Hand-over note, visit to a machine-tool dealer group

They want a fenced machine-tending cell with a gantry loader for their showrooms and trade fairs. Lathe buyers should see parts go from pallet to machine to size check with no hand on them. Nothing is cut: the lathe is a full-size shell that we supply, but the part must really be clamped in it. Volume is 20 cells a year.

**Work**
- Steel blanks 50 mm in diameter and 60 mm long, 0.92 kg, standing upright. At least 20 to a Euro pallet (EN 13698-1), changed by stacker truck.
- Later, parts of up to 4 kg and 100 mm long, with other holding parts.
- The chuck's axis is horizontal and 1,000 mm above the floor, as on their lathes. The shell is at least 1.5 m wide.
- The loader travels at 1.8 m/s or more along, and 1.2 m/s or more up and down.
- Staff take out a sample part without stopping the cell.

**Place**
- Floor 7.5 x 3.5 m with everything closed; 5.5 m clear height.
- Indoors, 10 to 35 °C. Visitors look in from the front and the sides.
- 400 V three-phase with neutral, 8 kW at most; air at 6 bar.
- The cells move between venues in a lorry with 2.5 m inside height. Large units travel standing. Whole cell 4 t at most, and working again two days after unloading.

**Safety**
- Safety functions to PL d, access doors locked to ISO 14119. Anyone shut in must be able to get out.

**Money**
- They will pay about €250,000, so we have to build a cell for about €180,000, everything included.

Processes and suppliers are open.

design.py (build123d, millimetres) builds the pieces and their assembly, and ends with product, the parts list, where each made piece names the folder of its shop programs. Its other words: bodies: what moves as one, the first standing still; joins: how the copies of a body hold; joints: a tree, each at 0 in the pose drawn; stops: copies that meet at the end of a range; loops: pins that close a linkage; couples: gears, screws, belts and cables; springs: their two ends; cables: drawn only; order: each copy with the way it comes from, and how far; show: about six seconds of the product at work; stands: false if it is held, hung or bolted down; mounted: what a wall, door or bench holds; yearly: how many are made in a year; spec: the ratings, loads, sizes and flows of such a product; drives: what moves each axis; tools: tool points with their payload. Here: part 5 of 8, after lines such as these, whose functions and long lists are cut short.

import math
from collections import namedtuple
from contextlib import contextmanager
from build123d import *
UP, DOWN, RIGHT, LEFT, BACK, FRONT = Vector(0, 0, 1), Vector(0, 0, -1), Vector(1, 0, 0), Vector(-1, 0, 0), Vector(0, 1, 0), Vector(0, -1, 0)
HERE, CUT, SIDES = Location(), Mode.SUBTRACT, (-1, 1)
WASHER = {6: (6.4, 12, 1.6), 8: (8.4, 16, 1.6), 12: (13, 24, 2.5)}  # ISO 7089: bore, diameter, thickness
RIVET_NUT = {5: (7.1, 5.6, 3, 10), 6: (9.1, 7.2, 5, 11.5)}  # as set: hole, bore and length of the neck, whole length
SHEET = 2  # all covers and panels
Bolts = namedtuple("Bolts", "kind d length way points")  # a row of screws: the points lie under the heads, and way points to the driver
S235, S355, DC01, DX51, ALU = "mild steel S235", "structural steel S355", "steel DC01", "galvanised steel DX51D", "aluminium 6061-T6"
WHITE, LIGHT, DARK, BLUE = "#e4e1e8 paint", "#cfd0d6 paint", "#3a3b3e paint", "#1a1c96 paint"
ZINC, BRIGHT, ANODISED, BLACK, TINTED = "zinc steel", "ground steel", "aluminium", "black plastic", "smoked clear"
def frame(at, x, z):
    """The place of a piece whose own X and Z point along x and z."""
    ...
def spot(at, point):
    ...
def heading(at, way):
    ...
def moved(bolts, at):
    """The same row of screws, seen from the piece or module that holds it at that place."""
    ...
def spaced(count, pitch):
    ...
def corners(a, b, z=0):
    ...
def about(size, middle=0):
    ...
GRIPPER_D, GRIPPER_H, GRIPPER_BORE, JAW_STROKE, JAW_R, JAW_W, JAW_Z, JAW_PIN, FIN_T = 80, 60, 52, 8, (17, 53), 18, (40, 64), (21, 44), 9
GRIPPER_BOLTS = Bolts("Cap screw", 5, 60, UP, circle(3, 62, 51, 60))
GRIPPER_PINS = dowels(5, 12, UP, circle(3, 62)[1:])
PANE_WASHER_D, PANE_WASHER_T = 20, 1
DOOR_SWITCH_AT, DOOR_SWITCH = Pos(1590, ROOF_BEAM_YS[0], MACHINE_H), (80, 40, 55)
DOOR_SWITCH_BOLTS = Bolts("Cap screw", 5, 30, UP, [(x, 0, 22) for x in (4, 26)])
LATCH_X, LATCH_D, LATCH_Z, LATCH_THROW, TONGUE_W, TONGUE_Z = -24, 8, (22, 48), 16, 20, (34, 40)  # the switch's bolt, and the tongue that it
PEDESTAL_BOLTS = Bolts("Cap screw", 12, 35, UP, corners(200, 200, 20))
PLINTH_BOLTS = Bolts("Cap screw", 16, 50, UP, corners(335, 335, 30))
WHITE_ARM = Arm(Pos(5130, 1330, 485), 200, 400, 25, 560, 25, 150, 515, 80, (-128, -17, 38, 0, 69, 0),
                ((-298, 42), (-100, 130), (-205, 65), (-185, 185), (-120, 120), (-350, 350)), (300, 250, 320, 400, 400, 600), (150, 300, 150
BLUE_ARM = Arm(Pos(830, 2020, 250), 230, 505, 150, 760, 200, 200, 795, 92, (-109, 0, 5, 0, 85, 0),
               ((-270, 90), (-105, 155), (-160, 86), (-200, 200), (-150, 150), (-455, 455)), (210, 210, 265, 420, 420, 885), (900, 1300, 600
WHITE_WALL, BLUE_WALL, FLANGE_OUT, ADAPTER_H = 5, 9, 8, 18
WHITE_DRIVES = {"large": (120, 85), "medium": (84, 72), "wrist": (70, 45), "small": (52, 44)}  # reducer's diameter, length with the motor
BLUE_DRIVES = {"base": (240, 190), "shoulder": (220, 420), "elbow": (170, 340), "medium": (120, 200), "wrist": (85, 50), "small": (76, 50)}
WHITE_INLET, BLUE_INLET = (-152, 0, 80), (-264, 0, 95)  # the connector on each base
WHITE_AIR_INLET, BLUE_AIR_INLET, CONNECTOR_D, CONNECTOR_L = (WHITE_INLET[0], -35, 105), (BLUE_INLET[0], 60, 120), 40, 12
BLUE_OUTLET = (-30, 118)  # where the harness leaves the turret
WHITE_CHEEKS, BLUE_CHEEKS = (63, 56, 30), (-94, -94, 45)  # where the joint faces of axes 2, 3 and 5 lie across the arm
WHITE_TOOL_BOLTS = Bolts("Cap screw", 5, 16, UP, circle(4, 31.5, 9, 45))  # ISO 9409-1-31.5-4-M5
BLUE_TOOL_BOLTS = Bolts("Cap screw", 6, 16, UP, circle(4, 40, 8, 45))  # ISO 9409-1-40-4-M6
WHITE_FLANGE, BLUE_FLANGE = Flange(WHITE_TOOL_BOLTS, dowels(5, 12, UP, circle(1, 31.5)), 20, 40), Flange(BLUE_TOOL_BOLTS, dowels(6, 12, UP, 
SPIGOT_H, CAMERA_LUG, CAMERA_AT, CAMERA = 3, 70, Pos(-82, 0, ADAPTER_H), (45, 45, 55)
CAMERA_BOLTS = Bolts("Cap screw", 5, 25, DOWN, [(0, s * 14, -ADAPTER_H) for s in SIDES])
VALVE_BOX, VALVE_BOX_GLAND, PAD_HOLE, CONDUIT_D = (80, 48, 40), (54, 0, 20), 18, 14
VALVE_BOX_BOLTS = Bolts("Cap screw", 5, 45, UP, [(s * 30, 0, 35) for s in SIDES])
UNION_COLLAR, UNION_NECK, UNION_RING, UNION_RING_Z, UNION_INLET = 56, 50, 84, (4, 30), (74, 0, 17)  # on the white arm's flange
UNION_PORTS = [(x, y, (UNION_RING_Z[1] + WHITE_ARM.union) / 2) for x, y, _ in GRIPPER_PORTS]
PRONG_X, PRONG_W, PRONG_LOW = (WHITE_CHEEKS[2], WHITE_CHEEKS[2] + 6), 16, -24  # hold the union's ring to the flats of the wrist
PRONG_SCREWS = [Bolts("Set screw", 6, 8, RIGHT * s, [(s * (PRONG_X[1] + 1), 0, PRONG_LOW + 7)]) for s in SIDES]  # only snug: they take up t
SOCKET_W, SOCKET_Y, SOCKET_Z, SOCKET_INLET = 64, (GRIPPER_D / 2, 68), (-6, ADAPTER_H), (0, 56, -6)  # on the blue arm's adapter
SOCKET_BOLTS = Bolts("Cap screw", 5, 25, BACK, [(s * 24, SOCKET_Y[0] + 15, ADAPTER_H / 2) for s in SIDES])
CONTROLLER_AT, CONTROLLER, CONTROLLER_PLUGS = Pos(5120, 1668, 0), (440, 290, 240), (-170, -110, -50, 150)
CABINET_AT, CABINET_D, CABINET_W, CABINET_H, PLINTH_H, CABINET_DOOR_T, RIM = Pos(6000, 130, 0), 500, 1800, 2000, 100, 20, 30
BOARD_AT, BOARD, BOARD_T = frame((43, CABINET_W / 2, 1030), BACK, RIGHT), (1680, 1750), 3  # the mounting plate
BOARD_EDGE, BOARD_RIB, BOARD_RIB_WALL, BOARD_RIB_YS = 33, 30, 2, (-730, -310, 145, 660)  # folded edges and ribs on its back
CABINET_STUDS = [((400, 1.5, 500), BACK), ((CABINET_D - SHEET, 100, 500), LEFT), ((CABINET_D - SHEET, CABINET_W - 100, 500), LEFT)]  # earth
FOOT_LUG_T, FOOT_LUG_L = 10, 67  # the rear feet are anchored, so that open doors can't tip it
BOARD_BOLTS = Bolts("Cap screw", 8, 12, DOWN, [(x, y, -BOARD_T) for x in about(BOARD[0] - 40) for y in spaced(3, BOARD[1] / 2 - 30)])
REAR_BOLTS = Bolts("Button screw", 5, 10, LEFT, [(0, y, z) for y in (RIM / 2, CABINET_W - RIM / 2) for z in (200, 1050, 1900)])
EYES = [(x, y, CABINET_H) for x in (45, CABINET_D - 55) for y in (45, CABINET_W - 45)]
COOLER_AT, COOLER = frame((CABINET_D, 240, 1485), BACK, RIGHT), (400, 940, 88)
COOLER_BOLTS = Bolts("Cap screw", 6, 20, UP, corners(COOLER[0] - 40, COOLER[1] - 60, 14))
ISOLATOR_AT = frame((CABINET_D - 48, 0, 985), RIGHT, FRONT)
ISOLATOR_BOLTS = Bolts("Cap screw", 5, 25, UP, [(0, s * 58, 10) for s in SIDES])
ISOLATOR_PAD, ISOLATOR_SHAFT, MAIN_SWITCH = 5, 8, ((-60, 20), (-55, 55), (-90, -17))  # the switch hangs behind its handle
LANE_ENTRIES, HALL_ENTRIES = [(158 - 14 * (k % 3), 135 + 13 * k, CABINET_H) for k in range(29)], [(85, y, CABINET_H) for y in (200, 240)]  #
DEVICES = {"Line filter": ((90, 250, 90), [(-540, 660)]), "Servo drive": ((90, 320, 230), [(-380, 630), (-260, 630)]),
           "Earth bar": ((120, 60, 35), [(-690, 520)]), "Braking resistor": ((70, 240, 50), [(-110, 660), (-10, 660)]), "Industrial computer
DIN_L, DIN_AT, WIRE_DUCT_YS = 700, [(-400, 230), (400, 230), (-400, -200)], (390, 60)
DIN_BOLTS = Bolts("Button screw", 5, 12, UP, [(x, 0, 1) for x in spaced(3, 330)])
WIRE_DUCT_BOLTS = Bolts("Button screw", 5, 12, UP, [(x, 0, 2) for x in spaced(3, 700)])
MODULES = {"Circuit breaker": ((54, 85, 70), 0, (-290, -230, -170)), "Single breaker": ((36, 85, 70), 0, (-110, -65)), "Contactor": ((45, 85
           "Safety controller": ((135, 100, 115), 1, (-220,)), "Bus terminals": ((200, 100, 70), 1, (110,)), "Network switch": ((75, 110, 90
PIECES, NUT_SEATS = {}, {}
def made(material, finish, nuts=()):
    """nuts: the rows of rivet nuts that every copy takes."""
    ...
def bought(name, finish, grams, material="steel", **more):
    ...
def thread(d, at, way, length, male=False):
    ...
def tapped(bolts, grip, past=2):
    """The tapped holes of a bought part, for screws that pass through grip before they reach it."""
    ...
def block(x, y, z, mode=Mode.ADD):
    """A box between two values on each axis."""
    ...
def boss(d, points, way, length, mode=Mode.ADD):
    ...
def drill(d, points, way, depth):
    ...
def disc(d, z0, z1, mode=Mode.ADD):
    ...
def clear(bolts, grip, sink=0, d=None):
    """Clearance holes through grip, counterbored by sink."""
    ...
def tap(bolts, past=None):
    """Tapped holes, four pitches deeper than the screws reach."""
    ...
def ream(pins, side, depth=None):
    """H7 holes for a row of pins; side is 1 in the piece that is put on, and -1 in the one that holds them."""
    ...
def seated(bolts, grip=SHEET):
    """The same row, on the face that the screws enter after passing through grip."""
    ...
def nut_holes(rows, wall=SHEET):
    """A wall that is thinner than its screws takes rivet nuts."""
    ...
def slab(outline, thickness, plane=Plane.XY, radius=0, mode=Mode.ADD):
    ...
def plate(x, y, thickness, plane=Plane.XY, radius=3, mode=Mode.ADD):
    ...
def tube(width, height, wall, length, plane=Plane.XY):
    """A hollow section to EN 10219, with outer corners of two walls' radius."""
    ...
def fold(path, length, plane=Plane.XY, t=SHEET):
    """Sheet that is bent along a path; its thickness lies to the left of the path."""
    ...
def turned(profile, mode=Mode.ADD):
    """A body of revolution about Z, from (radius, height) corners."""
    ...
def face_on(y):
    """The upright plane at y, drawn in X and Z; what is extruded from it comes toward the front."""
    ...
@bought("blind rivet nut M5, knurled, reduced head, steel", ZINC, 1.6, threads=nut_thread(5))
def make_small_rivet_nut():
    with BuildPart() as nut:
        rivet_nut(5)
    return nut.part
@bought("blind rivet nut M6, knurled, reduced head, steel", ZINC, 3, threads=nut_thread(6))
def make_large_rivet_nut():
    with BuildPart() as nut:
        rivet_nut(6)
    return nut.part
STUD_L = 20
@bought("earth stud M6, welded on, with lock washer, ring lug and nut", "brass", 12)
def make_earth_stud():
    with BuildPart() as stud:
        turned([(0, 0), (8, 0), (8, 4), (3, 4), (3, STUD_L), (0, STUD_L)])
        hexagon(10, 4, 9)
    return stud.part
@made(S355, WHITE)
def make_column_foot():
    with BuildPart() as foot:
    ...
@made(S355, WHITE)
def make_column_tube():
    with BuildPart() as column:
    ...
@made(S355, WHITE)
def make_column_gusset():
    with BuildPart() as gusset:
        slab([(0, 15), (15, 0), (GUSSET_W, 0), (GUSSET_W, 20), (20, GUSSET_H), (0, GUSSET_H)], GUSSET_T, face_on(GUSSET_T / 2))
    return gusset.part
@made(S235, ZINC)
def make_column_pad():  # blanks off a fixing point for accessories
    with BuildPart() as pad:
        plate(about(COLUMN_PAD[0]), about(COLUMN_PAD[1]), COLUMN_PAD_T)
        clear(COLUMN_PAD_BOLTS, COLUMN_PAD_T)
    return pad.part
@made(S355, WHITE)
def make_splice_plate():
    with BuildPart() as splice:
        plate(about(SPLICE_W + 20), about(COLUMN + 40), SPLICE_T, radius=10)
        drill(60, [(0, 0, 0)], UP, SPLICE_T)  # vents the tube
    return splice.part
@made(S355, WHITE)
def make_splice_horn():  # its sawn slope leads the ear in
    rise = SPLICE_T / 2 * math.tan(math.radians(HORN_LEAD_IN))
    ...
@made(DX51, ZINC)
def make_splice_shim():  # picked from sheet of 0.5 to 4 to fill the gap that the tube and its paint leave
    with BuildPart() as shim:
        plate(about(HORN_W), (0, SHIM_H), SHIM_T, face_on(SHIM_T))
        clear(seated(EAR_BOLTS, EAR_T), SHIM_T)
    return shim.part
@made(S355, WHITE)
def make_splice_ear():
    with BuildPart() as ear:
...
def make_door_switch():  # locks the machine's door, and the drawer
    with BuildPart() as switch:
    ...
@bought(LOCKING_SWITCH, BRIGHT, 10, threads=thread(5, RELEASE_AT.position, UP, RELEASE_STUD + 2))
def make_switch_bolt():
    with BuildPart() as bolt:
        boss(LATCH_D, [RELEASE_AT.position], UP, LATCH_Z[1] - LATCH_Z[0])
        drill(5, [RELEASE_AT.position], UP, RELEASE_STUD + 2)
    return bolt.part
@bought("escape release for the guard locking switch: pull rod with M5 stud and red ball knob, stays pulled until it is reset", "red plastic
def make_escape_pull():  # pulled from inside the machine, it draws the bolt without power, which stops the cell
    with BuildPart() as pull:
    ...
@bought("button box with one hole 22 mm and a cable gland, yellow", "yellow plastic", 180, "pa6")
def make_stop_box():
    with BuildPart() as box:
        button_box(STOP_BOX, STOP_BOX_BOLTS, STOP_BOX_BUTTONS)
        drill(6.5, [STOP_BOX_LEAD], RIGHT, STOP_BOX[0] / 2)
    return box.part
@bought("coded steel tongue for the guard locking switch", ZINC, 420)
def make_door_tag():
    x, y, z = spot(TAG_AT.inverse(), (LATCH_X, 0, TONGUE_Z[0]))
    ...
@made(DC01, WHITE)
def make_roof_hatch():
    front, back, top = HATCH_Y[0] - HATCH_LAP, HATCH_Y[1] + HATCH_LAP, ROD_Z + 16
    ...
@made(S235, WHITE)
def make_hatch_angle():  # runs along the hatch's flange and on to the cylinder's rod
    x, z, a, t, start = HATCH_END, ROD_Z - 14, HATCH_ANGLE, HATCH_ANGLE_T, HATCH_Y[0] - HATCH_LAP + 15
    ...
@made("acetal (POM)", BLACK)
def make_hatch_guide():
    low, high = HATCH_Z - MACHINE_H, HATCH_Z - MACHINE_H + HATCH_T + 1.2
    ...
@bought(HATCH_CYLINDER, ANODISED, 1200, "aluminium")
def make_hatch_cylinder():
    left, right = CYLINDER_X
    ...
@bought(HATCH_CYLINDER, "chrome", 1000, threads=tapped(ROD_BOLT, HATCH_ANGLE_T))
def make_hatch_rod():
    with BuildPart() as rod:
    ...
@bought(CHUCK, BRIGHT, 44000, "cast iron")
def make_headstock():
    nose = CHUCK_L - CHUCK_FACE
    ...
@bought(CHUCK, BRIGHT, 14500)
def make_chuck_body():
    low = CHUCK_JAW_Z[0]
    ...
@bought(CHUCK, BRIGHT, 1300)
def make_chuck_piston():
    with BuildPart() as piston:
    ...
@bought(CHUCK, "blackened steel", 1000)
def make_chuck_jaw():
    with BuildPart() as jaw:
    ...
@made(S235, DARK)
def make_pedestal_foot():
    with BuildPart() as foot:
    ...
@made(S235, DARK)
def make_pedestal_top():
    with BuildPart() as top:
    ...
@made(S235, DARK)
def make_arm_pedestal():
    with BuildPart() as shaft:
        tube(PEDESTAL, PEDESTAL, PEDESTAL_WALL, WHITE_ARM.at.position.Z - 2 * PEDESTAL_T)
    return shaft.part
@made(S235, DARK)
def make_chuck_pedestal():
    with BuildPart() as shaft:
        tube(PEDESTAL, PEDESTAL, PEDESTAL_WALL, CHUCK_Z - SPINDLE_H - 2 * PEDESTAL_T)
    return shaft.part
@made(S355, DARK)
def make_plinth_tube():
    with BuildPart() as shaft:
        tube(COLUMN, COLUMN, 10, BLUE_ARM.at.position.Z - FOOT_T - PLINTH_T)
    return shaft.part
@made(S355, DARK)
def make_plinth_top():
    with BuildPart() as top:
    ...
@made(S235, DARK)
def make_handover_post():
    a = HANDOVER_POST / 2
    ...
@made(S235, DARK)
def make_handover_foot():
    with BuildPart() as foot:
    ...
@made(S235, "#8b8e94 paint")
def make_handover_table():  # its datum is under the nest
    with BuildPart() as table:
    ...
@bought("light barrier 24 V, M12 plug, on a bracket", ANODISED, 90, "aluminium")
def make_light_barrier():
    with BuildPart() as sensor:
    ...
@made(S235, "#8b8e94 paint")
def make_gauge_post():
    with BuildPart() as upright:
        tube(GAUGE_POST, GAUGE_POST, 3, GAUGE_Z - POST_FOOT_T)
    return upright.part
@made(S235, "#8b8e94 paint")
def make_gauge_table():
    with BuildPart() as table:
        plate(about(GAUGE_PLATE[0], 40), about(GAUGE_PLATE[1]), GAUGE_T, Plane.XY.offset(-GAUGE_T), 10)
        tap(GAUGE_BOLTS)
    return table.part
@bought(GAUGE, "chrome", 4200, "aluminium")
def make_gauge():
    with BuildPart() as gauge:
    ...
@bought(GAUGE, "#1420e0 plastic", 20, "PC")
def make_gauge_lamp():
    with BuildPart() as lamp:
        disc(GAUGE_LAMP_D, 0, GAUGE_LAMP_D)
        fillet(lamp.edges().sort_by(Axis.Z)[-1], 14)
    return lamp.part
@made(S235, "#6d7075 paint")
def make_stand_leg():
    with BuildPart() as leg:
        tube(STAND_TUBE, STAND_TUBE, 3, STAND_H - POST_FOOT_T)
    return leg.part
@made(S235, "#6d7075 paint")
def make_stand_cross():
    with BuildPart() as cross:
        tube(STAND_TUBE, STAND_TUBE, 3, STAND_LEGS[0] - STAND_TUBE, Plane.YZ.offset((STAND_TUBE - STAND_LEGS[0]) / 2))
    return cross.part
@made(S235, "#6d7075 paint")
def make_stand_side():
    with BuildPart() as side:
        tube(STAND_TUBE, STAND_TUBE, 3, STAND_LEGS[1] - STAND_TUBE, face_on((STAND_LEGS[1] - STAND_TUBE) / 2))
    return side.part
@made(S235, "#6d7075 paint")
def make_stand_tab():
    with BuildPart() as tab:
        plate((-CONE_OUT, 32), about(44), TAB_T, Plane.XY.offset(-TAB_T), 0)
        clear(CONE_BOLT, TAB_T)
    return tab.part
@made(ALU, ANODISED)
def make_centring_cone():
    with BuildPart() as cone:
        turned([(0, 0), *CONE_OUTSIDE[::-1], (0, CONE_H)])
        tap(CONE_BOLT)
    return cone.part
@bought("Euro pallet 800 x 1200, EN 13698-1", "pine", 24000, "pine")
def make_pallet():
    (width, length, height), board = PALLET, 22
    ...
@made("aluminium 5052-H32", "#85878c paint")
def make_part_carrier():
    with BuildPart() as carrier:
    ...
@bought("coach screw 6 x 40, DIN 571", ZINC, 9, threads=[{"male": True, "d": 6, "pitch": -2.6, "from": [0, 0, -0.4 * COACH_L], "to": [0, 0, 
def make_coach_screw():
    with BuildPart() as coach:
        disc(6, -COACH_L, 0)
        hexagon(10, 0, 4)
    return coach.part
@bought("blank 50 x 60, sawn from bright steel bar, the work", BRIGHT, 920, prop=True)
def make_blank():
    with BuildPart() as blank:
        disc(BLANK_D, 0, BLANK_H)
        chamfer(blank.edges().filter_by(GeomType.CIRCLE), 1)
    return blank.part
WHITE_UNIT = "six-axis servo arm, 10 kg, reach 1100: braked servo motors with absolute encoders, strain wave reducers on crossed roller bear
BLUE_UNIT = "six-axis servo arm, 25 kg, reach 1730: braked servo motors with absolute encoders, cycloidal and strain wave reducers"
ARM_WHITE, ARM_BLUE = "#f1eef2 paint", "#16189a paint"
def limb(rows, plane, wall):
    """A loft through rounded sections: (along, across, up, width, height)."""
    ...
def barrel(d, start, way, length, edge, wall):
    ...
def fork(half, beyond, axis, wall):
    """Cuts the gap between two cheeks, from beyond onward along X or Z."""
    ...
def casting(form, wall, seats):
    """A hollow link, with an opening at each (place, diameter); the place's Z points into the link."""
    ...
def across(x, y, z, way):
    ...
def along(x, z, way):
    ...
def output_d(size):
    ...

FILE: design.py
def base_form(arm, square, d, foot, wall):
    with BuildPart() as form:
        barrel(d, (0, 0, 0), UP, arm.base - 1, 8, wall)
        block((wall - d * 0.8, 0), about(d * 0.6 - 2 * wall), (foot + 12 + wall, arm.base * 0.65 - wall))  # connector box
        if not wall:
            plate(about(square), about(square), foot, radius=20)
    return form.part


@bought(WHITE_UNIT, ARM_WHITE, 9000, "aluminium")
def make_white_base():
    with BuildPart() as link:
        casting(lambda wall: base_form(WHITE_ARM, 240, 190, 20, wall), WHITE_WALL, [(frame((0, 0, WHITE_ARM.base), RIGHT, DOWN), WHITE_DRIVES["large"][0])])
        boss(CONNECTOR_D, [WHITE_INLET], LEFT, CONNECTOR_L)
        clear(PEDESTAL_BOLTS, 20)
    return link.part


@bought(WHITE_UNIT, ARM_WHITE, 6500, "aluminium")
def make_white_turret():
    x, z = WHITE_ARM.ahead, WHITE_ARM.shoulder - WHITE_ARM.base

    def form(wall):
        with BuildPart() as shape:
            barrel(190, (0, 0, 1), UP, 46, 8, wall)
            limb([(25, 0, 0, 130, 160), (110, 12, 0, 128, 200), (z, x, 0, 150, 232)], Plane.XY, wall)
            barrel(168, (x, -122, z), BACK, 244, 22, wall)
            fork(WHITE_CHEEKS[0] + 1, 52, Axis.Z, wall)
        return shape.part
    with BuildPart() as link:
        casting(form, WHITE_WALL, [(HERE, output_d(WHITE_DRIVES["large"])), (across(x, WHITE_CHEEKS[0], z, 1), output_d(WHITE_DRIVES["large"]))])
    return link.part


@bought(WHITE_UNIT, ARM_WHITE, 8000, "aluminium")
def make_white_upper_arm():
    z, half = WHITE_ARM.upper, WHITE_CHEEKS[0] - 1

    def form(wall):
        with BuildPart() as shape:
            barrel(160, (0, -half, 0), BACK, 2 * half, 8, wall)
            limb([(30, 0, 0, 128, 116), (150, 0, 0, 108, 104), (270, 0, 0, 94, 100), (340, 0, 0, 106, 146), (410, 0, 0, 124, 188), (z, 0, 0, 136, 192)], Plane.XY, wall)
            barrel(148, (0, -100, z), BACK, 200, 10, wall)
            if not wall:  # the belt covers
                with BuildSketch(face_on(0)):
                    with Locations((0, z - 82)):
                        SlotOverall(290, 116, rotation=90)
                extrude(amount=114, both=True)
                fillet(shape.edges().group_by(Axis.Y)[0] + shape.edges().group_by(Axis.Y)[-1], 10)
            fork(WHITE_CHEEKS[1] + 1, z - 185, Axis.Z, wall)
        return shape.part
    with BuildPart() as link:
        casting(form, WHITE_WALL, [(across(0, WHITE_CHEEKS[0], 0, -1), WHITE_DRIVES["large"][0]), (across(0, WHITE_CHEEKS[1], z, 1), output_d(WHITE_DRIVES["medium"]))])
        for side in SIDES:  # the covers' screws
            drill(9, [(x, side * 114, z - dz) for x in (-38, 38) for dz in (10, 80, 150)], FRONT * side, 3)
    return link.part


@bought(WHITE_UNIT, ARM_WHITE, 3200, "aluminium")
def make_white_elbow():
    x, z, half = WHITE_ARM.nose, WHITE_ARM.rise, WHITE_CHEEKS[1] - 1

    def form(wall):
        with BuildPart() as shape:
            barrel(128, (0, -half, 0), BACK, 2 * half, 6, wall)
            limb([(wall - 100, 0, 22, 72, 84), (-62, 0, 18, 96, 120), (0, 0, 16, 102, 138), (80, 0, 22, 104, 118), (x - 1 - wall, 0, z, 102, 102)], Plane.YZ, wall)
        return shape.part
    with BuildPart() as link:
        casting(form, WHITE_WALL, [(across(0, WHITE_CHEEKS[1], 0, -1), WHITE_DRIVES["medium"][0]), (along(x, z, -1), WHITE_DRIVES["medium"][0])])
    return link.part


def forearm_form(rows, d, width, half, depth, wall):
    with BuildPart() as shape:
        limb([(rows[0][0] + wall, *rows[0][1:]), *rows[1:]], Plane.YZ, wall)
        barrel(d, (rows[-1][0], -width / 2, 0), BACK, width, 12, wall)
        fork(half + 1, rows[-1][0] - depth, Axis.X, wall)
    return shape.part


def forearm_pad(arm):
    """The maker's seat for equipment, where its air line and its user wires come out."""
    plate(about(VALVE_BOX[0], arm.pad[0]), about(VALVE_BOX[1]), 11, Plane.XY.offset(arm.pad[2] - 11), 5)
    drill(PAD_HOLE, [arm.pad], DOWN, 20)
    tap(moved(VALVE_BOX_BOLTS, Pos(*arm.pad)))


@bought(WHITE_UNIT, ARM_WHITE, 3000, "aluminium", threads=tapped(moved(VALVE_BOX_BOLTS, Pos(*WHITE_ARM.pad)), 35, 1))
def make_white_forearm():
    x = WHITE_ARM.fore - WHITE_ARM.nose
    rows = [(1, 0, 0, 100, 100), (80, 0, 0, 92, 92), (190, 0, 0, 92, 86), (270, 0, 0, 114, 86), (x, 0, 0, 118, 82)]
    with BuildPart() as link:
        casting(lambda wall: forearm_form(rows, 92, 128, WHITE_CHEEKS[2], 92, wall), WHITE_WALL, [(along(0, 0, 1), output_d(WHITE_DRIVES["medium"])), (across(x, WHITE_CHEEKS[2], 0, 1), output_d(WHITE_DRIVES["wrist"]))])
        forearm_pad(WHITE_ARM)
    return link.part


def wrist(arm, d, nose, half, drives, wall):
    def form(wall):
        with BuildPart() as shape:
            barrel(d, (0, 1 - half, 0), BACK, 2 * half - 2, 5, wall)
            barrel(nose, (0, 0, 0), RIGHT, arm.wrist - 1, 3, wall)
            block(about(400), (half - 1 - wall, 200), about(400), CUT)
            block(about(400), (-200, 1 + wall - half), about(400), CUT)
        return shape.part
    casting(form, wall, [(across(0, half, 0, -1), drives["wrist"][0])])
    drill(drives["small"][0], [(arm.wrist, 0, 0)], LEFT, drives["small"][1] * 0.5)


@bought(WHITE_UNIT, ARM_WHITE, 500, "aluminium")
def make_white_wrist():
    with BuildPart() as link:
        wrist(WHITE_ARM, 82, 66, WHITE_CHEEKS[2], WHITE_DRIVES, 2.5)
    return link.part


@bought(BLUE_UNIT, ARM_BLUE, 42000, "cast iron")
def make_blue_base():
    with BuildPart() as link:
        casting(lambda wall: base_form(BLUE_ARM, 400, 330, 30, wall), BLUE_WALL, [(frame((0, 0, BLUE_ARM.base), RIGHT, DOWN), BLUE_DRIVES["base"][0])])
        boss(CONNECTOR_D, [BLUE_INLET], LEFT, CONNECTOR_L)
        clear(PLINTH_BOLTS, 30)
    return link.part


def motor_d(size):
    return 0.7 * size[0]


@bought(BLUE_UNIT, ARM_BLUE, 40000, "cast iron")
def make_blue_turret():
    x, z, y, size = BLUE_ARM.ahead, BLUE_ARM.shoulder - BLUE_ARM.base, BLUE_CHEEKS[0], BLUE_DRIVES["shoulder"]

    def form(wall):
        with BuildPart() as shape:
            barrel(330, (0, 0, 1), UP, 64, 14, wall)
            limb([(35, 10, 10, 250, 180), (140, 75, 16, 250, 196), (z, x, 20, 240, 208)], Plane.XY, wall)
            barrel(280, (x, y + 1, z), BACK, 230, 16, wall)
        return shape.part
    with BuildPart() as link:
        casting(form, BLUE_WALL, [(HERE, output_d(BLUE_DRIVES["base"])), (across(x, y + 231, z, -1), motor_d(size))])
        drill(size[0], [(x, y, z)], BACK, 0.45 * size[1] + 1)
        drill(30, [(*BLUE_OUTLET, 45)], UP, 25)
    return link.part


@bought(BLUE_UNIT, ARM_BLUE, 30000, "cast iron")
def make_blue_upper_arm():
    z, y = BLUE_ARM.upper, BLUE_CHEEKS[0] - 1

    def form(wall):
        with BuildPart() as shape:
            barrel(270, (0, y, 0), FRONT, 124, 18, wall)
            limb([(50, 0, y - 62, 216, 112), (250, -14, y - 62, 170, 106), (500, -14, y - 62, 150, 102), (z - 40, 0, y - 62, 178, 108)], Plane.XY, wall)
            barrel(220, (0, y, z), FRONT, 124, 18, wall)
        return shape.part
    with BuildPart() as link:
        casting(form, BLUE_WALL, [(across(0, y + 1, 0, -1), output_d(BLUE_DRIVES["shoulder"])), (across(0, y + 1, z, -1), output_d(BLUE_DRIVES["elbow"]))])
    return link.part


@bought(BLUE_UNIT, ARM_BLUE, 13000, "aluminium")
def make_blue_elbow():
    x, z, y, size = BLUE_ARM.nose, BLUE_ARM.rise, BLUE_CHEEKS[1], BLUE_DRIVES["elbow"]

    def form(wall):
        with BuildPart() as shape:
            barrel(230, (0, y + 1, 0), BACK, 204, 16, wall)
            limb([(30, 0, 6, 190, 180), (120, 10, 3, 200, 160), (z, 20, 0, 220, 146)], Plane.XY, wall)
            barrel(170, (-130, 0, z), RIGHT, x + 129, 14, wall)
        return shape.part
    with BuildPart() as link:
        casting(form, BLUE_WALL, [(across(0, y + 205, 0, -1), motor_d(size)), (along(x, z, -1), BLUE_DRIVES["medium"][0]), (along(-130, z, 1), 30)])
        drill(size[0], [(0, y, 0)], BACK, 0.45 * size[1] + 1)
    return link.part


@bought(BLUE_UNIT, ARM_BLUE, 8000, "aluminium", threads=tapped(moved(VALVE_BOX_BOLTS, Pos(*BLUE_ARM.pad)), 35, 1))
def make_blue_forearm():
    x = BLUE_ARM.fore - BLUE_ARM.nose
    rows = [(1, 0, 0, 150, 150), (150, 0, 0, 124, 124), (360, 0, 0, 118, 112), (460, 0, 0, 160, 114), (x, 0, 0, 168, 112)]
    with BuildPart() as link:
        casting(lambda wall: forearm_form(rows, 126, 180, BLUE_CHEEKS[2], 115, wall), BLUE_WALL - 2, [(along(0, 0, 1), output_d(BLUE_DRIVES["medium"])), (across(x, BLUE_CHEEKS[2], 0, 1), output_d(BLUE_DRIVES["wrist"]))])
        forearm_pad(BLUE_ARM)
    return link.part


@bought(BLUE_UNIT, ARM_BLUE, 1400, "aluminium")
def make_blue_wrist():
    with BuildPart() as link:
        wrist(BLUE_ARM, 116, 92, BLUE_CHEEKS[2], BLUE_DRIVES, 4)
    return link.part


def joint_drive(size):
    """Behind the joint face: reducer with its output bearing, then motor, brake and encoder, round a bore for the harness."""
    (d, length), motor, bore = size, motor_d(size) / 2, max(size[0] / 12, 6)
    turned([(output_d(size) / 2 + 0.05, -1), (d / 2, -1), (d / 2, -0.45 * length), (motor, -0.45 * length), (motor, -0.88 * length), (0.7 * motor, -0.88 * length),
            (0.7 * motor, -length), (bore, -length), (bore, -0.3 * length - 0.1), (output_d(size) / 2 + 0.05, -0.3 * length - 0.1)])


def joint_output(size):
    disc(output_d(size), -0.3 * size[1], FLANGE_OUT)
    disc(2 * max(size[0] / 12, 6), -size[1], FLANGE_OUT, CUT)


def tool_flange(size, flange):
    """To ISO 9409-1: an outer pilot h8, a recess H7, a pin hole H7 and four threads."""
    bore, r, face = max(size[0] / 12, 6), flange.recess / 2, Pos(0, 0, FLANGE_OUT)
    turned([(bore, -0.3 * size[1]), (output_d(size) / 2, -0.3 * size[1]), (output_d(size) / 2, 2), (flange.pilot / 2, 2), (flange.pilot / 2, FLANGE_OUT),
            (r + 0.5, FLANGE_OUT), (r, FLANGE_OUT - 0.5), (r, FLANGE_OUT - SPIGOT_H - 1), (bore, FLANGE_OUT - SPIGOT_H - 1)])
    tap(moved(flange.bolts, face))
    ream(moved(flange.pin, face), -1)


@bought(WHITE_UNIT, "#202124 paint", 4200)
def make_white_large_drive():
    with BuildPart() as unit:
        joint_drive(WHITE_DRIVES["large"])
    return unit.part


@bought(WHITE_UNIT, BRIGHT, 1000)
def make_white_large_output():
    with BuildPart() as output:
        joint_output(WHITE_DRIVES["large"])
    return output.part


@bought(WHITE_UNIT, "#202124 paint", 1900)
def make_white_medium_drive():
    with BuildPart() as unit:
        joint_drive(WHITE_DRIVES["medium"])
    return unit.part


@bought(WHITE_UNIT, BRIGHT, 450)
def make_white_medium_output():
    with BuildPart() as output:
        joint_output(WHITE_DRIVES["medium"])
    return output.part


@bought(WHITE_UNIT, "#202124 paint", 420)
def make_white_small_drive():
    with BuildPart() as unit:
        joint_drive(WHITE_DRIVES["small"])
    return unit.part


@bought(WHITE_UNIT, "#202124 paint", 700)
def make_white_wrist_drive():
    with BuildPart() as unit:
        joint_drive(WHITE_DRIVES["wrist"])
    return unit.part


@bought(WHITE_UNIT, BRIGHT, 240)
def make_white_wrist_output():
    with BuildPart() as output:
        joint_output(WHITE_DRIVES["wrist"])
    return output.part


@bought(BLUE_UNIT, "#202124 paint", 30000)
def make_blue_base_drive():
    with BuildPart() as unit:
        joint_drive(BLUE_DRIVES["base"])
    return unit.part


@bought(BLUE_UNIT, BRIGHT, 11000)
def make_blue_base_output():
    with BuildPart() as output:
        joint_output(BLUE_DRIVES["base"])
    return output.part


@bought(BLUE_UNIT, "#202124 paint", 34000)
def make_blue_shoulder_drive():
    with BuildPart() as unit:
        joint_drive(BLUE_DRIVES["shoulder"])
    return unit.part


@bought(BLUE_UNIT, BRIGHT, 13000)
def make_blue_shoulder_output():
    with BuildPart() as output:
        joint_output(BLUE_DRIVES["shoulder"])
    return output.part


@bought(BLUE_UNIT, "#202124 paint", 16000)
def make_blue_elbow_drive():
    with BuildPart() as unit:
        joint_drive(BLUE_DRIVES["elbow"])
    return unit.part


@bought(BLUE_UNIT, BRIGHT, 7000)
def make_blue_elbow_output():
    with BuildPart() as output:
        joint_output(BLUE_DRIVES["elbow"])
    return output.part


@bought(BLUE_UNIT, "#202124 paint", 6500)
def make_blue_medium_drive():
    with BuildPart() as unit:
        joint_drive(BLUE_DRIVES["medium"])
    return unit.part


@bought(BLUE_UNIT, BRIGHT, 2500)
def make_blue_medium_output():
    with BuildPart() as output:
        joint_output(BLUE_DRIVES["medium"])
    return output.part


@bought(BLUE_UNIT, "#202124 paint", 900)
def make_blue_small_drive():
    with BuildPart() as unit:
        joint_drive(BLUE_DRIVES["small"])
    return unit.part


@bought(BLUE_UNIT, "#202124 paint", 1200)
def make_blue_wrist_drive():
    with BuildPart() as unit:
        joint_drive(BLUE_DRIVES["wrist"])
    return unit.part


@bought(BLUE_UNIT, BRIGHT, 480)
def make_blue_wrist_output():
    with BuildPart() as output:
        joint_output(BLUE_DRIVES["wrist"])
    return output.part


@bought(WHITE_UNIT, BRIGHT, 180, threads=tapped(moved(WHITE_TOOL_BOLTS, Pos(0, 0, FLANGE_OUT)), 9))
def make_white_flange():
    with BuildPart() as flange:
        tool_flange(WHITE_DRIVES["small"], WHITE_FLANGE)
    return flange.part


@bought(BLUE_UNIT, BRIGHT, 420, threads=tapped(moved(BLUE_TOOL_BOLTS, Pos(0, 0, FLANGE_OUT)), 8))
def make_blue_flange():
    with BuildPart() as flange:
        tool_flange(BLUE_DRIVES["small"], BLUE_FLANGE)
    return flange.part


ADAPTER_FACE = Pos(0, 0, ADAPTER_H)


def tool_seats(flange):
    """Spigot, pin and screws toward the arm's flange; pins and threads toward the gripper."""
    disc(flange.recess - 0.02, -SPIGOT_H, 0)
    ream(flange.pin, 1)
    clear(flange.bolts, flange.bolts.points[0][2], ADAPTER_H)
    tap(moved(GRIPPER_BOLTS, ADAPTER_FACE), ADAPTER_H)
    ream(moved(GRIPPER_PINS, ADAPTER_FACE), -1)


@made(ALU, ANODISED)
def make_white_adapter():
    with BuildPart() as adapter:
        disc(GRIPPER_D, 0, ADAPTER_H)
        tool_seats(WHITE_FLANGE)
    return adapter.part


@made(ALU, ANODISED)
def make_blue_adapter():
    with BuildPart() as adapter:
        plate((-CAMERA_LUG - GRIPPER_D / 2, GRIPPER_D / 2), about(GRIPPER_D), ADAPTER_H, radius=10)
        tool_seats(BLUE_FLANGE)
        tap(SOCKET_BOLTS)
        clear(moved(CAMERA_BOLTS, CAMERA_AT), ADAPTER_H)
    return adapter.part


@bought("smart camera 24 V 6 W with lens and ring light", "#26272a plastic", 250, "aluminium", threads=tapped(CAMERA_BOLTS, ADAPTER_H))
def make_camera():  # finds the carrier's pockets within 0.2 after each change of pallet
    with BuildPart() as camera:
        plate(about(CAMERA[0]), about(CAMERA[1]), CAMERA[2], radius=6)
        disc(34, CAMERA[2], CAMERA[2] + 8)
        disc(24, CAMERA[2] + 5, CAMERA[2] + 8, CUT)
        tap(CAMERA_BOLTS)
    return camera.part


@bought("valve box 24 V for a robot's forearm: 5/2 valve with two solenoids, which stays as it is without power; four inputs, a lead-through and a conduit gland", BLACK, 260, "aluminium")
def make_valve_box():
    with BuildPart() as box:
        button_box(VALVE_BOX, VALVE_BOX_BOLTS, [], 5)
        boss(CONDUIT_D + 8, [VALVE_BOX_GLAND], LEFT, VALVE_BOX_GLAND[0] - VALVE_BOX[0] / 2)
    return box.part


UNION = "rotary union for a robot flange ISO 9409-1-31.5-4-M5, endless, two air lines and four signals, with torque fork"


@bought(UNION, BRIGHT, 380, "aluminium")
def make_union_rotor():
    (low, high), top, recess = UNION_RING_Z, WHITE_ARM.union, WHITE_FLANGE.recess
    with BuildPart() as rotor:
        disc(recess - 0.02, -SPIGOT_H, 0)
        disc(UNION_COLLAR, 0, low)
        disc(UNION_NECK, low, high)
        disc(GRIPPER_D, high, top)
        port_block(UNION_PORTS)
        disc(recess, top - SPIGOT_H - 1, top, CUT)
        clear(moved(WHITE_TOOL_BOLTS, Pos(0, 0, top)), top + ADAPTER_H)
        ream(WHITE_FLANGE.pin, 1)
        ream(moved(WHITE_FLANGE.pin, Pos(0, 0, top)), -1)
    return rotor.part

@bought(UNION, ANODISED, 270, "aluminium", threads=[t for row in PRONG_SCREWS for t in tapped(row, 1, -1)])
def make_union_ring():
    low, high = UNION_RING_Z[0] + 0.1, UNION_RING_Z[1] - 0.1
    with BuildPart() as ring:
        disc(UNION_RING, low, high)
        boss(CONDUIT_D + 8, [UNION_INLET], LEFT, UNION_INLET[0])
        disc(UNION_NECK + 0.1, low, high, CUT)
        for side, row in zip(SIDES, PRONG_SCREWS):
            block([side * x for x in PRONG_X], about(PRONG_W), (PRONG_LOW, low))
            tap(row)
    return ring.part


@bought("tool socket for a conduit of 14: two air lines, a switch lead and a camera lead", BLACK, 70, "pa6")
def make_tool_socket():
    with BuildPart() as socket:
        plate(about(SOCKET_W), SOCKET_Y, SOCKET_Z[1] - SOCKET_Z[0], Plane.XY.offset(SOCKET_Z[0]), 2)
        clear(SOCKET_BOLTS, 15, SOCKET_Y[1] - SOCKET_Y[0])
    return socket.part


COMPACT_CONTROLLER = "compact controller for the six-axis arm, 230 V 2 kVA, fieldbus, 24 V inputs and outputs, safe torque off, safe axis limits and zones (PL d)"


@bought(COMPACT_CONTROLLER, "#85878c paint", 16000)
def make_white_controller():
    width, depth, height = CONTROLLER
    with BuildPart() as box:
        plate(about(width), about(depth), height - 60, Plane.XY.offset(60), 8)
        boss(40, corners(width - 70, depth - 70), UP, 60)
        boss(34, [(x, -depth / 2, 100) for x in CONTROLLER_PLUGS], FRONT, 24)  # plugs
        with Locations(*[(x, -depth / 2, 180) for x in spaced(7, 22)]):
            Box(8, 6, 70, mode=CUT)  # vents
    return box.part


@bought(COMPACT_CONTROLLER, "red plastic", 8, "pa6")
def make_red_lamp():
    with BuildPart() as lamp:
        disc(28, 0, 12)
    return lamp.part


@bought(COMPACT_CONTROLLER, "#19d36b plastic", 8, "pa6")
def make_green_lamp():
    with BuildPart() as lamp:
        disc(28, 0, 12)
    return lamp.part


# ================================================================ cabinet
ENCLOSURE = "sheet steel enclosure 1800 x 2000 x 500, IP54, with plinth, two doors, earth studs and a membrane plate for the cables"
CABINET_FRONT = CABINET_D - CABINET_DOOR_T
CABINET_HINGES = (300, 1800)


@bought(ENCLOSURE, LIGHT, 68000, threads=[*tapped(moved(BOARD_BOLTS, BOARD_AT), BOARD_T, -1), *tapped(REAR_BOLTS, SHEET, -3),
                                           *[t for x, y, z in EYES for t in thread(10, (x, y, z), DOWN, 12) + thread(10, (x, y, PLINTH_H - 45), UP, 40)]])
def make_cabinet():
    with BuildPart() as cabinet:
        block((SHEET, CABINET_FRONT - 1), (0, CABINET_W), (3, CABINET_H))
        block((SHEET + 5, CABINET_FRONT - 3), (1.5, CABINET_W - 1.5), (PLINTH_H, CABINET_H - 1.5), CUT)
        block((SHEET + 2, CABINET_FRONT - 3), (2, CABINET_W - 2), (0, PLINTH_H - 1.5), CUT)
        boss(30, [(x, y, PLINTH_H) for x, y, _ in EYES], DOWN, 45)  # take the levelling feet
        drill(10, [(x, y, 0) for x, y, _ in EYES], UP, PLINTH_H - 5)
        block((0, CABINET_D), (RIM, CABINET_W - RIM), (PLINTH_H + RIM, CABINET_H - RIM), CUT)
        drill(14.5, LANE_ENTRIES, DOWN, 2)  # each has a sealing membrane that grips its cable
        drill(17, HALL_ENTRIES, DOWN, 2)
        boss(6, [CABINET_STUDS[0][0]], CABINET_STUDS[0][1], STUD_L)
        for _, y, _ in EYES[:2]:
            block((0, 10), about(44, y), (0, FOOT_LUG_T + 6), CUT)  # lets the foot's lug out
        for x, y, z in moved(BOARD_BOLTS, BOARD_AT).points:
            block((x + BOARD_T, x + BOARD_T + 8), (0, y + 20) if y < CABINET_W / 2 else (y - 20, CABINET_W), about(40, z))
        boss(30, EYES, DOWN, 12)
        block(about(30, ISOLATOR_AT.position.X), (0, ISOLATOR_PAD), about(140, ISOLATOR_AT.position.Z))
        drill(2 * ISOLATOR_SHAFT, [ISOLATOR_AT.position], BACK, ISOLATOR_PAD)
        clear(moved(ISOLATOR_BOLTS, ISOLATOR_AT), 10 + ISOLATOR_PAD)
        for y in (8, CABINET_W - 8):
            for z in CABINET_HINGES:
                block((CABINET_FRONT - 2, CABINET_D), about(16, y), (z - 30, z))
                boss(8, [(CABINET_D - 8, y, z)], UP, 30)
        drill(10, EYES, DOWN, 12)
        for row in (moved(BOARD_BOLTS, BOARD_AT), REAR_BOLTS):
            tap(row)
    return cabinet.part


def cabinet_door(side):
    """side: -1 for the door that hangs at the cell's front."""
    edge, middle = CABINET_W / 2 + side * (CABINET_W / 2 - 20), CABINET_W / 2 + side * 2
    block((CABINET_FRONT, CABINET_D), (edge, middle), (PLINTH_H + 5, CABINET_H - 5))
    block((CABINET_FRONT, CABINET_D - SHEET), (edge - side * SHEET, middle + side * SHEET), (PLINTH_H + 5 + SHEET, CABINET_H - 5 - SHEET), CUT)
    for z in CABINET_HINGES:
        boss(15, [(CABINET_D - 8, edge + side * 12, z)], UP, 30)
        block((CABINET_D - 14, CABINET_D - 2), (edge, edge + side * 12), (z + 1, z + 30))
        drill(8.1, [(CABINET_D - 8, edge + side * 12, z)], UP, 30)
    stud_at, stud_way = CABINET_STUDS[1 + (side > 0)]
    boss(6, [stud_at], stud_way, STUD_L)
    block((CABINET_D, CABINET_D + 14), about(30, middle + side * 45), about(170, 1050))  # swing handle


@bought(ENCLOSURE, LIGHT, 27000, threads=tapped(moved(COOLER_BOLTS, COOLER_AT), 14, 0))
def make_cabinet_door():
    with BuildPart() as leaf:
        cabinet_door(-1)
        boss(18, [spot(COOLER_AT, (x, y, 0)) for x, y, _ in COOLER_BOLTS.points], LEFT, 6)
        tap(moved(COOLER_BOLTS, COOLER_AT))
        for y in (-250, 250):  # the cooler's air ways
            plate(about(260), about(200, y), SHEET, Plane(COOLER_AT).offset(-SHEET), 10, CUT)
    return leaf.part


@bought(ENCLOSURE, LIGHT, 28000)
def make_cabinet_far_door():
    with BuildPart() as leaf:
        cabinet_door(1)
    return leaf.part


@bought("rear wall 1800 x 1900 for the enclosure", LIGHT, 42000)
def make_cabinet_wall():
    with BuildPart() as wall:
        block((0, SHEET), (0, CABINET_W), (PLINTH_H, CABINET_H))
        clear(REAR_BOLTS, SHEET)
    return wall.part


@bought("door-mounted air heat exchanger 230 V 150 W, 45 W/K", LIGHT, 18000)
def make_cooler():
    width, height, depth = COOLER
    with BuildPart() as cooler:
        button_box(COOLER, COOLER_BOLTS, [], 10)
        block(about(width), about(110), (depth - 10, depth), CUT)
        with Locations(*[(0, y + s * 260, depth) for y in spaced(9, 30) for s in SIDES]):
            Box(width - 110, 12, 10, mode=CUT)  # louvres
    return cooler.part


@bought("side handle for the main switch, lockable", "#b9babf plastic", 150, "pa6")
def make_isolator_handle():
    with BuildPart() as lever:
        button_box((36, 145, 16), ISOLATOR_BOLTS, [])
        block(about(14), about(80), (16, 30))
        block(about(ISOLATOR_SHAFT), about(ISOLATOR_SHAFT), (-25, 0))
    return lever.part


def device_bolts(name):
    width, height, _ = DEVICES[name][0]
    return Bolts("Cap screw", 5, 16, UP, [(x, s * (height / 2 + 9), 3) for x in spaced(1 + width // 250, 250) for s in SIDES])

@made(DX51, ZINC, nuts=[*[seated(moved(device_bolts(name), Pos(*at)), 3) for name, (_, places) in DEVICES.items() for at in places],
                        *[seated(moved(DIN_BOLTS, Pos(*at)), 1) for at in DIN_AT], *[seated(moved(WIRE_DUCT_BOLTS, Pos(0, y))) for y in WIRE_DUCT_YS]])
def make_mounting_plate():
    x = BOARD[0] / 2
    with BuildPart() as board:
        fold([(x, -BOARD_EDGE), (x, 0), (-x, 0), (-x, -BOARD_EDGE)], BOARD[1], face_on(BOARD[1] / 2), BOARD_T)
        clear(BOARD_BOLTS, BOARD_T)
        nut_holes(NUT_SEATS["Mounting plate"], BOARD_T)
    return board.part


@made(DX51, ZINC)
def make_board_rib():
    length = BOARD[0] - 16
    with BuildPart() as rib:
        tube(BOARD_RIB, BOARD_RIB, BOARD_RIB_WALL, length, Plane.YZ.offset(-length / 2))
    return rib.part


def device(name, slots=0):
    """A unit that is screwed to the mounting plate by its ears, with a terminal strip and cooling slots."""
    width, height, depth = DEVICES[name][0]
    block(about(width), about(height), (0, depth))
    for x, _, _ in device_bolts(name).points[::2]:
        block(about(30, x), about(height + 36), (0, 3))
    block(about(width - 20), (-height / 2, 25 - height / 2), (depth - 20, depth), CUT)
    if slots:
        with Locations(*[(x, 15, depth) for x in spaced(slots, (width - 20) / slots)]):
            Box(4, height - 70, 8, mode=CUT)
    clear(device_bolts(name), 3)


def module(name, poles):
    """A unit that snaps on a rail to EN 60715, 35 x 7.5."""
    width, height, depth = MODULES[name][0]
    block(about(width), about(height), (7.5, depth - 15))
    block(about(width), about(45), (7.5, depth))
    for side in SIDES:
        block(about(12), (side * 17.6, side * 19), (4, 7.5))
        slab([(side * 17.6, 4), (side * 17.6, 6.4), (side * 17, 6.4)], 12, Plane.YZ.offset(-6))
        drill(6.5, [(x, side * (height + 45) / 4, depth - 15) for x in spaced(poles, width / poles)], DOWN, 6)


@bought("main switch 400 V 32 A, three poles and neutral", "grey plastic", 500, "pa6", threads=tapped(ISOLATOR_BOLTS, 10 + ISOLATOR_PAD))
def make_main_switch():
    with BuildPart() as unit:
        block(*MAIN_SWITCH)
        block(about(30), about(140), (MAIN_SWITCH[2][1], -ISOLATOR_PAD))
        block(about(ISOLATOR_SHAFT + 0.2), about(ISOLATOR_SHAFT + 0.2), (-28, 0), CUT)  # takes the handle's square shaft
        tap(ISOLATOR_BOLTS)
    return unit.part


@bought("line filter 400 V 25 A, three phases and neutral", "aluminium", 1900, "aluminium")
def make_line_filter():
    with BuildPart() as unit:
        device("Line filter")
    return unit.part


@bought("servo drive 400 V, 5 A, 15 A peak, 24 V logic supply, with brake output, safe torque off and safe position limits", "#3f4246 plastic", 3800, "aluminium")
def make_servo_drive():
    with BuildPart() as unit:
        device("Servo drive", 5)
    return unit.part


@bought("earth bar, brass, with screw terminals for 4 to 16 mm2", "brass", 420, "brass")
def make_earth_bar():
    with BuildPart() as unit:
        width, height, depth = DEVICES["Earth bar"][0]
        block(about(width), about(height), (0, depth))
        block(about(30), about(height + 36), (0, 3))
        drill(8, [(x, side * height / 4, depth) for x in spaced(7, 16) for side in SIDES], DOWN, 6)  # the terminals' screws
        clear(device_bolts("Earth bar"), 3)
    return unit.part


@bought("braking resistor 47 ohm 300 W", "aluminium", 1200, "aluminium")
def make_braking_resistor():
    with BuildPart() as unit:
        device("Braking resistor", 4)
    return unit.part


@bought("industrial PC 24 V 40 W with fieldbus master", "aluminium", 3000, "aluminium")
def make_industrial_computer():
    with BuildPart() as unit:
        device("Industrial computer", 10)
    return unit.part


@bought("controller rack for the 25 kg arm, 400 V 2 kVA, fieldbus, 24 V inputs and outputs, safe torque off, safe axis limits and zones (PL d)", "#3f4246 paint", 38000, "aluminium")
def make_arm_controller():
    with BuildPart() as unit:
        device("Arm controller", 12)
    return unit.part


@bought("circuit breaker 400 V C10, three poles", "white plastic", 350, "pa6")
def make_circuit_breaker():
    with BuildPart() as unit:
        module("Circuit breaker", 3)
    return unit.part


@bought("circuit breaker 230 V C10, one pole and neutral", "white plastic", 220, "pa6")
def make_single_breaker():
    with BuildPart() as unit:
        module("Single breaker", 2)
    return unit.part


@bought("contactor 400 V 18 A, coil 24 V, with mirror contacts", "grey plastic", 400, "pa6")
def make_contactor():
    with BuildPart() as unit:
        module("Contactor", 3)
    return unit.part


@bought("power supply 400 V to 24 V 20 A", "#3f4246 plastic", 1100, "pa6")
def make_power_supply():
    with BuildPart() as unit:
        module("Power supply", 4)
    return unit.part


@bought("electronic fuse module 24 V, eight channels of 2 to 6 A", "#3f4246 plastic", 200, "pa6")
def make_fuse_module():
    with BuildPart() as unit:
        module("Fuse module", 3)
    return unit.part


@bought("safety controller 24 V, 24 inputs, 16 outputs", "yellow plastic", 600, "pa6")
def make_safety_controller():
    with BuildPart() as unit:
        module("Safety controller", 6)
    return unit.part


@bought("fieldbus coupler 24 V with input and output terminals", "white plastic", 700, "pa6")
def make_bus_terminals():
    with BuildPart() as unit:
        module("Bus terminals", 8)
    return unit.part


@bought("network switch 24 V, 16 ports", "#3f4246 plastic", 500, "pa6")
def make_network_switch():
    with BuildPart() as unit:
        module("Network switch", 8)
    return unit.part


@bought("row of feed-through and earth terminals 4 mm2", "grey plastic", 520, "pa6")
def make_terminal_row():
    with BuildPart() as unit:
        module("Terminal row", 14)
    return unit.part


@bought("top-hat rail 35 x 7.5, EN 60715, 700 long", ZINC, 250)
def make_hat_rail():
    with BuildPart() as rail:
        half = [(13.5, 0), (13.5, 6.5), (17.5, 6.5), (17.5, 7.5), (12.5, 7.5), (12.5, 1)]
        slab([*half, *[(-y, z) for y, z in half[::-1]]], DIN_L, Plane.YZ.offset(-DIN_L / 2))
        clear(DIN_BOLTS, 1)
    return rail.part


@bought("slotted wiring duct 60 x 80, 1560 long", "grey plastic", 900, "PVC")
def make_wiring_duct():
    with BuildPart() as channel:
        block(about(1560), about(60), (0, 80))
        block(about(1560), about(56), (2, 80), CUT)
        with Locations(*[(x, 0, 55) for x in spaced(25, 60)]):
            Box(20, 60, 70, mode=CUT)
        clear(WIRE_DUCT_BOLTS, 2)
    return channel.part


# ================================================================ order of assembly
PLACED, BODIES, JOINS, JOINTS, MOUNTED, STEPS, CARRIER = {}, {"frame": []}, [], [], [], [[]], ["frame"]
STANDARDS = {"Cap screw": "ISO4762", "Button screw": "ISO7380", "Hexagon screw": "ISO4017", "Set screw": "ISO4026", "Dowel pin": "ISO2338"}


def place(name, at, body=None):
    """A new copy of a piece, on the body that is being built."""
    PLACED.setdefault(name, []).append(at)
    copy = f"{name}-{len(PLACED[name])}"
    BODIES.setdefault(body or CARRIER[-1], []).append(copy)
    return copy


def step(copies, way=UP, travel=100, **more):
    how = {} if not STEPS[-1] else more if "path" in more or "in_place" in more else {"from": [round(v, 5) for v in way], "travel": travel, **more}
    STEPS[-1].append({"put": copies, **how})


def fit(name, at=HERE, way=UP, travel=100, weld=(), floor=False, **joins):
    """Puts one copy in its place, and welds or joins it to copies that are there."""
    copy = place(name, at)
    step([copy], way, travel)
    JOINS.extend([copy, other, "weld"] for other in weld)
    JOINS.extend([copy, other, how] for how, other in joins.items())
    if floor:
        MOUNTED.append(copy)
    for row in NUT_SEATS.get(name, ()):
        set_nuts(row, at, copy)
    return copy


def set_nuts(row, at, host):
    row = moved(row, at)
    nuts = [place({5: "Small", 6: "Large"}[row.d] + " rivet nut", Location(Plane(p, z_dir=row.way))) for p in row.points]
    step(nuts, row.way, RIVET_NUT[row.d][3] + 1)
    JOINS.extend([nut, host, "crimp"] for nut in nuts)

def screw(bolts, at=HERE, further=0, aside=None):
    """Puts in a row of screws; further and aside lengthen their way in where something overhangs.
    Those on the carriage, the vertical arm, the head and the grippers get medium threadlocker."""
    name, row = f"{bolts.kind} M{bolts.d}x{bolts.length}", moved(bolts, at)
    copies = [place(name, Location(Plane(p, z_dir=row.way))) for p in row.points]
    if bolts.kind == "Anchor":
        PIECES[name] = {"bought": f"wedge anchor M{bolts.d} with nut and washer", "material": "steel", "finish": ZINC, "grams": round(0.03 * bolts.d ** 3)}
        MOUNTED.extend(copies)
    elif bolts.kind == "Pane screw":
        PIECES[name] = {"bought": f"button head screw M{bolts.d} x {bolts.length} with captive washer {PANE_WASHER_D} x {PANE_WASHER_T}", "material": "steel", "finish": "blackened steel", "grams": 5,
                        "threads": thread(bolts.d, (0, 0, 0), DOWN, bolts.length - PANE_WASHER_T, True)}
    else:
        PIECES[name] = {"bought": f"{STANDARDS[bolts.kind]} M{bolts.d}x{bolts.length}"}
    travel = bolts.length + 2 + further
    step(copies, path=[list(row.way * travel), list(aside)]) if aside else step(copies, row.way, travel)
    return copies


def dowel(pins, at, host, further=0):
    """Presses a row of pins half way into their host."""
    name, row = f"{pins.kind} {pins.d}x{pins.length}", moved(pins, at)
    PIECES[name] = {"bought": f"{STANDARDS[pins.kind]} {pins.d}x{pins.length}"}
    copies = [place(name, Location(Plane(p - row.way * pins.length / 2, z_dir=row.way))) for p in row.points]
    step(copies, row.way, pins.length + further)
    JOINS.extend([copy, host, "press"] for copy in copies)


def washers(bolts, at):
    """Lays a washer under each head of a row of screws."""
    name, row = f"Washer M{bolts.d}", seated(moved(bolts, at), WASHER[bolts.d][2])
    PIECES[name] = {"bought": f"ISO7089 M{bolts.d}"}
    step([place(name, Location(Plane(p, z_dir=row.way))) for p in row.points], row.way, 10)


@contextmanager
def group(name, way=UP, travel=200, **more):
    """What is built aside first, and then put in as one."""
    STEPS.append([])
    yield
    steps = STEPS.pop()
    first = not STEPS[-1]
    STEPS[-1].append({"group": name, "steps": steps})
    STEPS[-1].append({"put": ["@" + name]}) if first else step(["@" + name], way, travel, **more)


@contextmanager
def riding(body):
    CARRIER.append(body)
    yield
    CARRIER.pop()


def joint(name, kind, on, at, axis, limits=None, **more):
    """A joint that moves the body of the same name."""
    JOINTS.append({"name": name, "type": kind, "on": on, "moves": name, "at": list(at), "axis": [round(v, 6) for v in axis], **({"range": list(limits)} if limits else {}), **more})


DRIVES, COUPLES, LOOPS, STOPS, TOOLS, SPRINGS = [], [], [], [], [], []


def drive(name, by, rated, peak, speed, brake=True):
    DRIVES.append({"joint": name, "by": by, "rated": rated, "peak": peak, "speed": speed, "brake": brake})


def locking_switch(name, at):
    """Its bolt is the body of that name. Gives what must be held back while the tongue goes in."""
    parts = [place("Door switch", at), place("Switch bolt", at, name)]
    step(parts)
    screw(DOOR_SWITCH_BOLTS, at, further=DOOR_SWITCH[2])
    joint(name, "slide", "frame", spot(at, (LATCH_X, 0, LATCH_Z[0])), DOWN, (0, LATCH_THROW))
    drive(name, parts, 20, 30, 100, False)
    return {parts[1]: [0, 0, -LATCH_THROW]}


def buttons(at, points, kinds):
    """Each goes through its hole from the front, and takes its nut and its contacts from behind."""
    for point, kind in zip(points, kinds):
        head, family = fit(f"{kind} button", at * Pos(*point), heading(at, UP), 15), "Stop" if kind == "Stop" else "Button"
        fit(f"{family} nut", at * Pos(*point), heading(at, DOWN), 50)
        fit(f"{family} contacts", at * Pos(*point), heading(at, DOWN), 50, snap=head)


def button_unit(name, at, bolts, points, kinds):
    with group(name.lower(), heading(at, UP), 100):
        fit(name, at)
        buttons(at, points, kinds)
    screw(bolts, at)


def wedge_jaws(name, on, at, stroke, pin):
    """The joints of a piston of that name, and of the three jaws that its wedge draws in."""
    joint(name, "slide", on, at.position, heading(at, DOWN), (0, stroke))
    for k in (1, 2, 3):
        jaw = at * Rot(0, 0, 120 * (k - 1))
        joint(f"{name} jaw {k}", "slide", on, spot(jaw, (pin[0], 0, pin[1])), heading(jaw, LEFT), (0, stroke))
        LOOPS.append({"type": "slot", "between": [name, f"{name} jaw {k}"], "at": list(spot(jaw, (pin[0], 0, pin[1]))), "axis": list(heading(jaw, BACK)), "along": list(heading(jaw, (UP + LEFT).normalized()))})
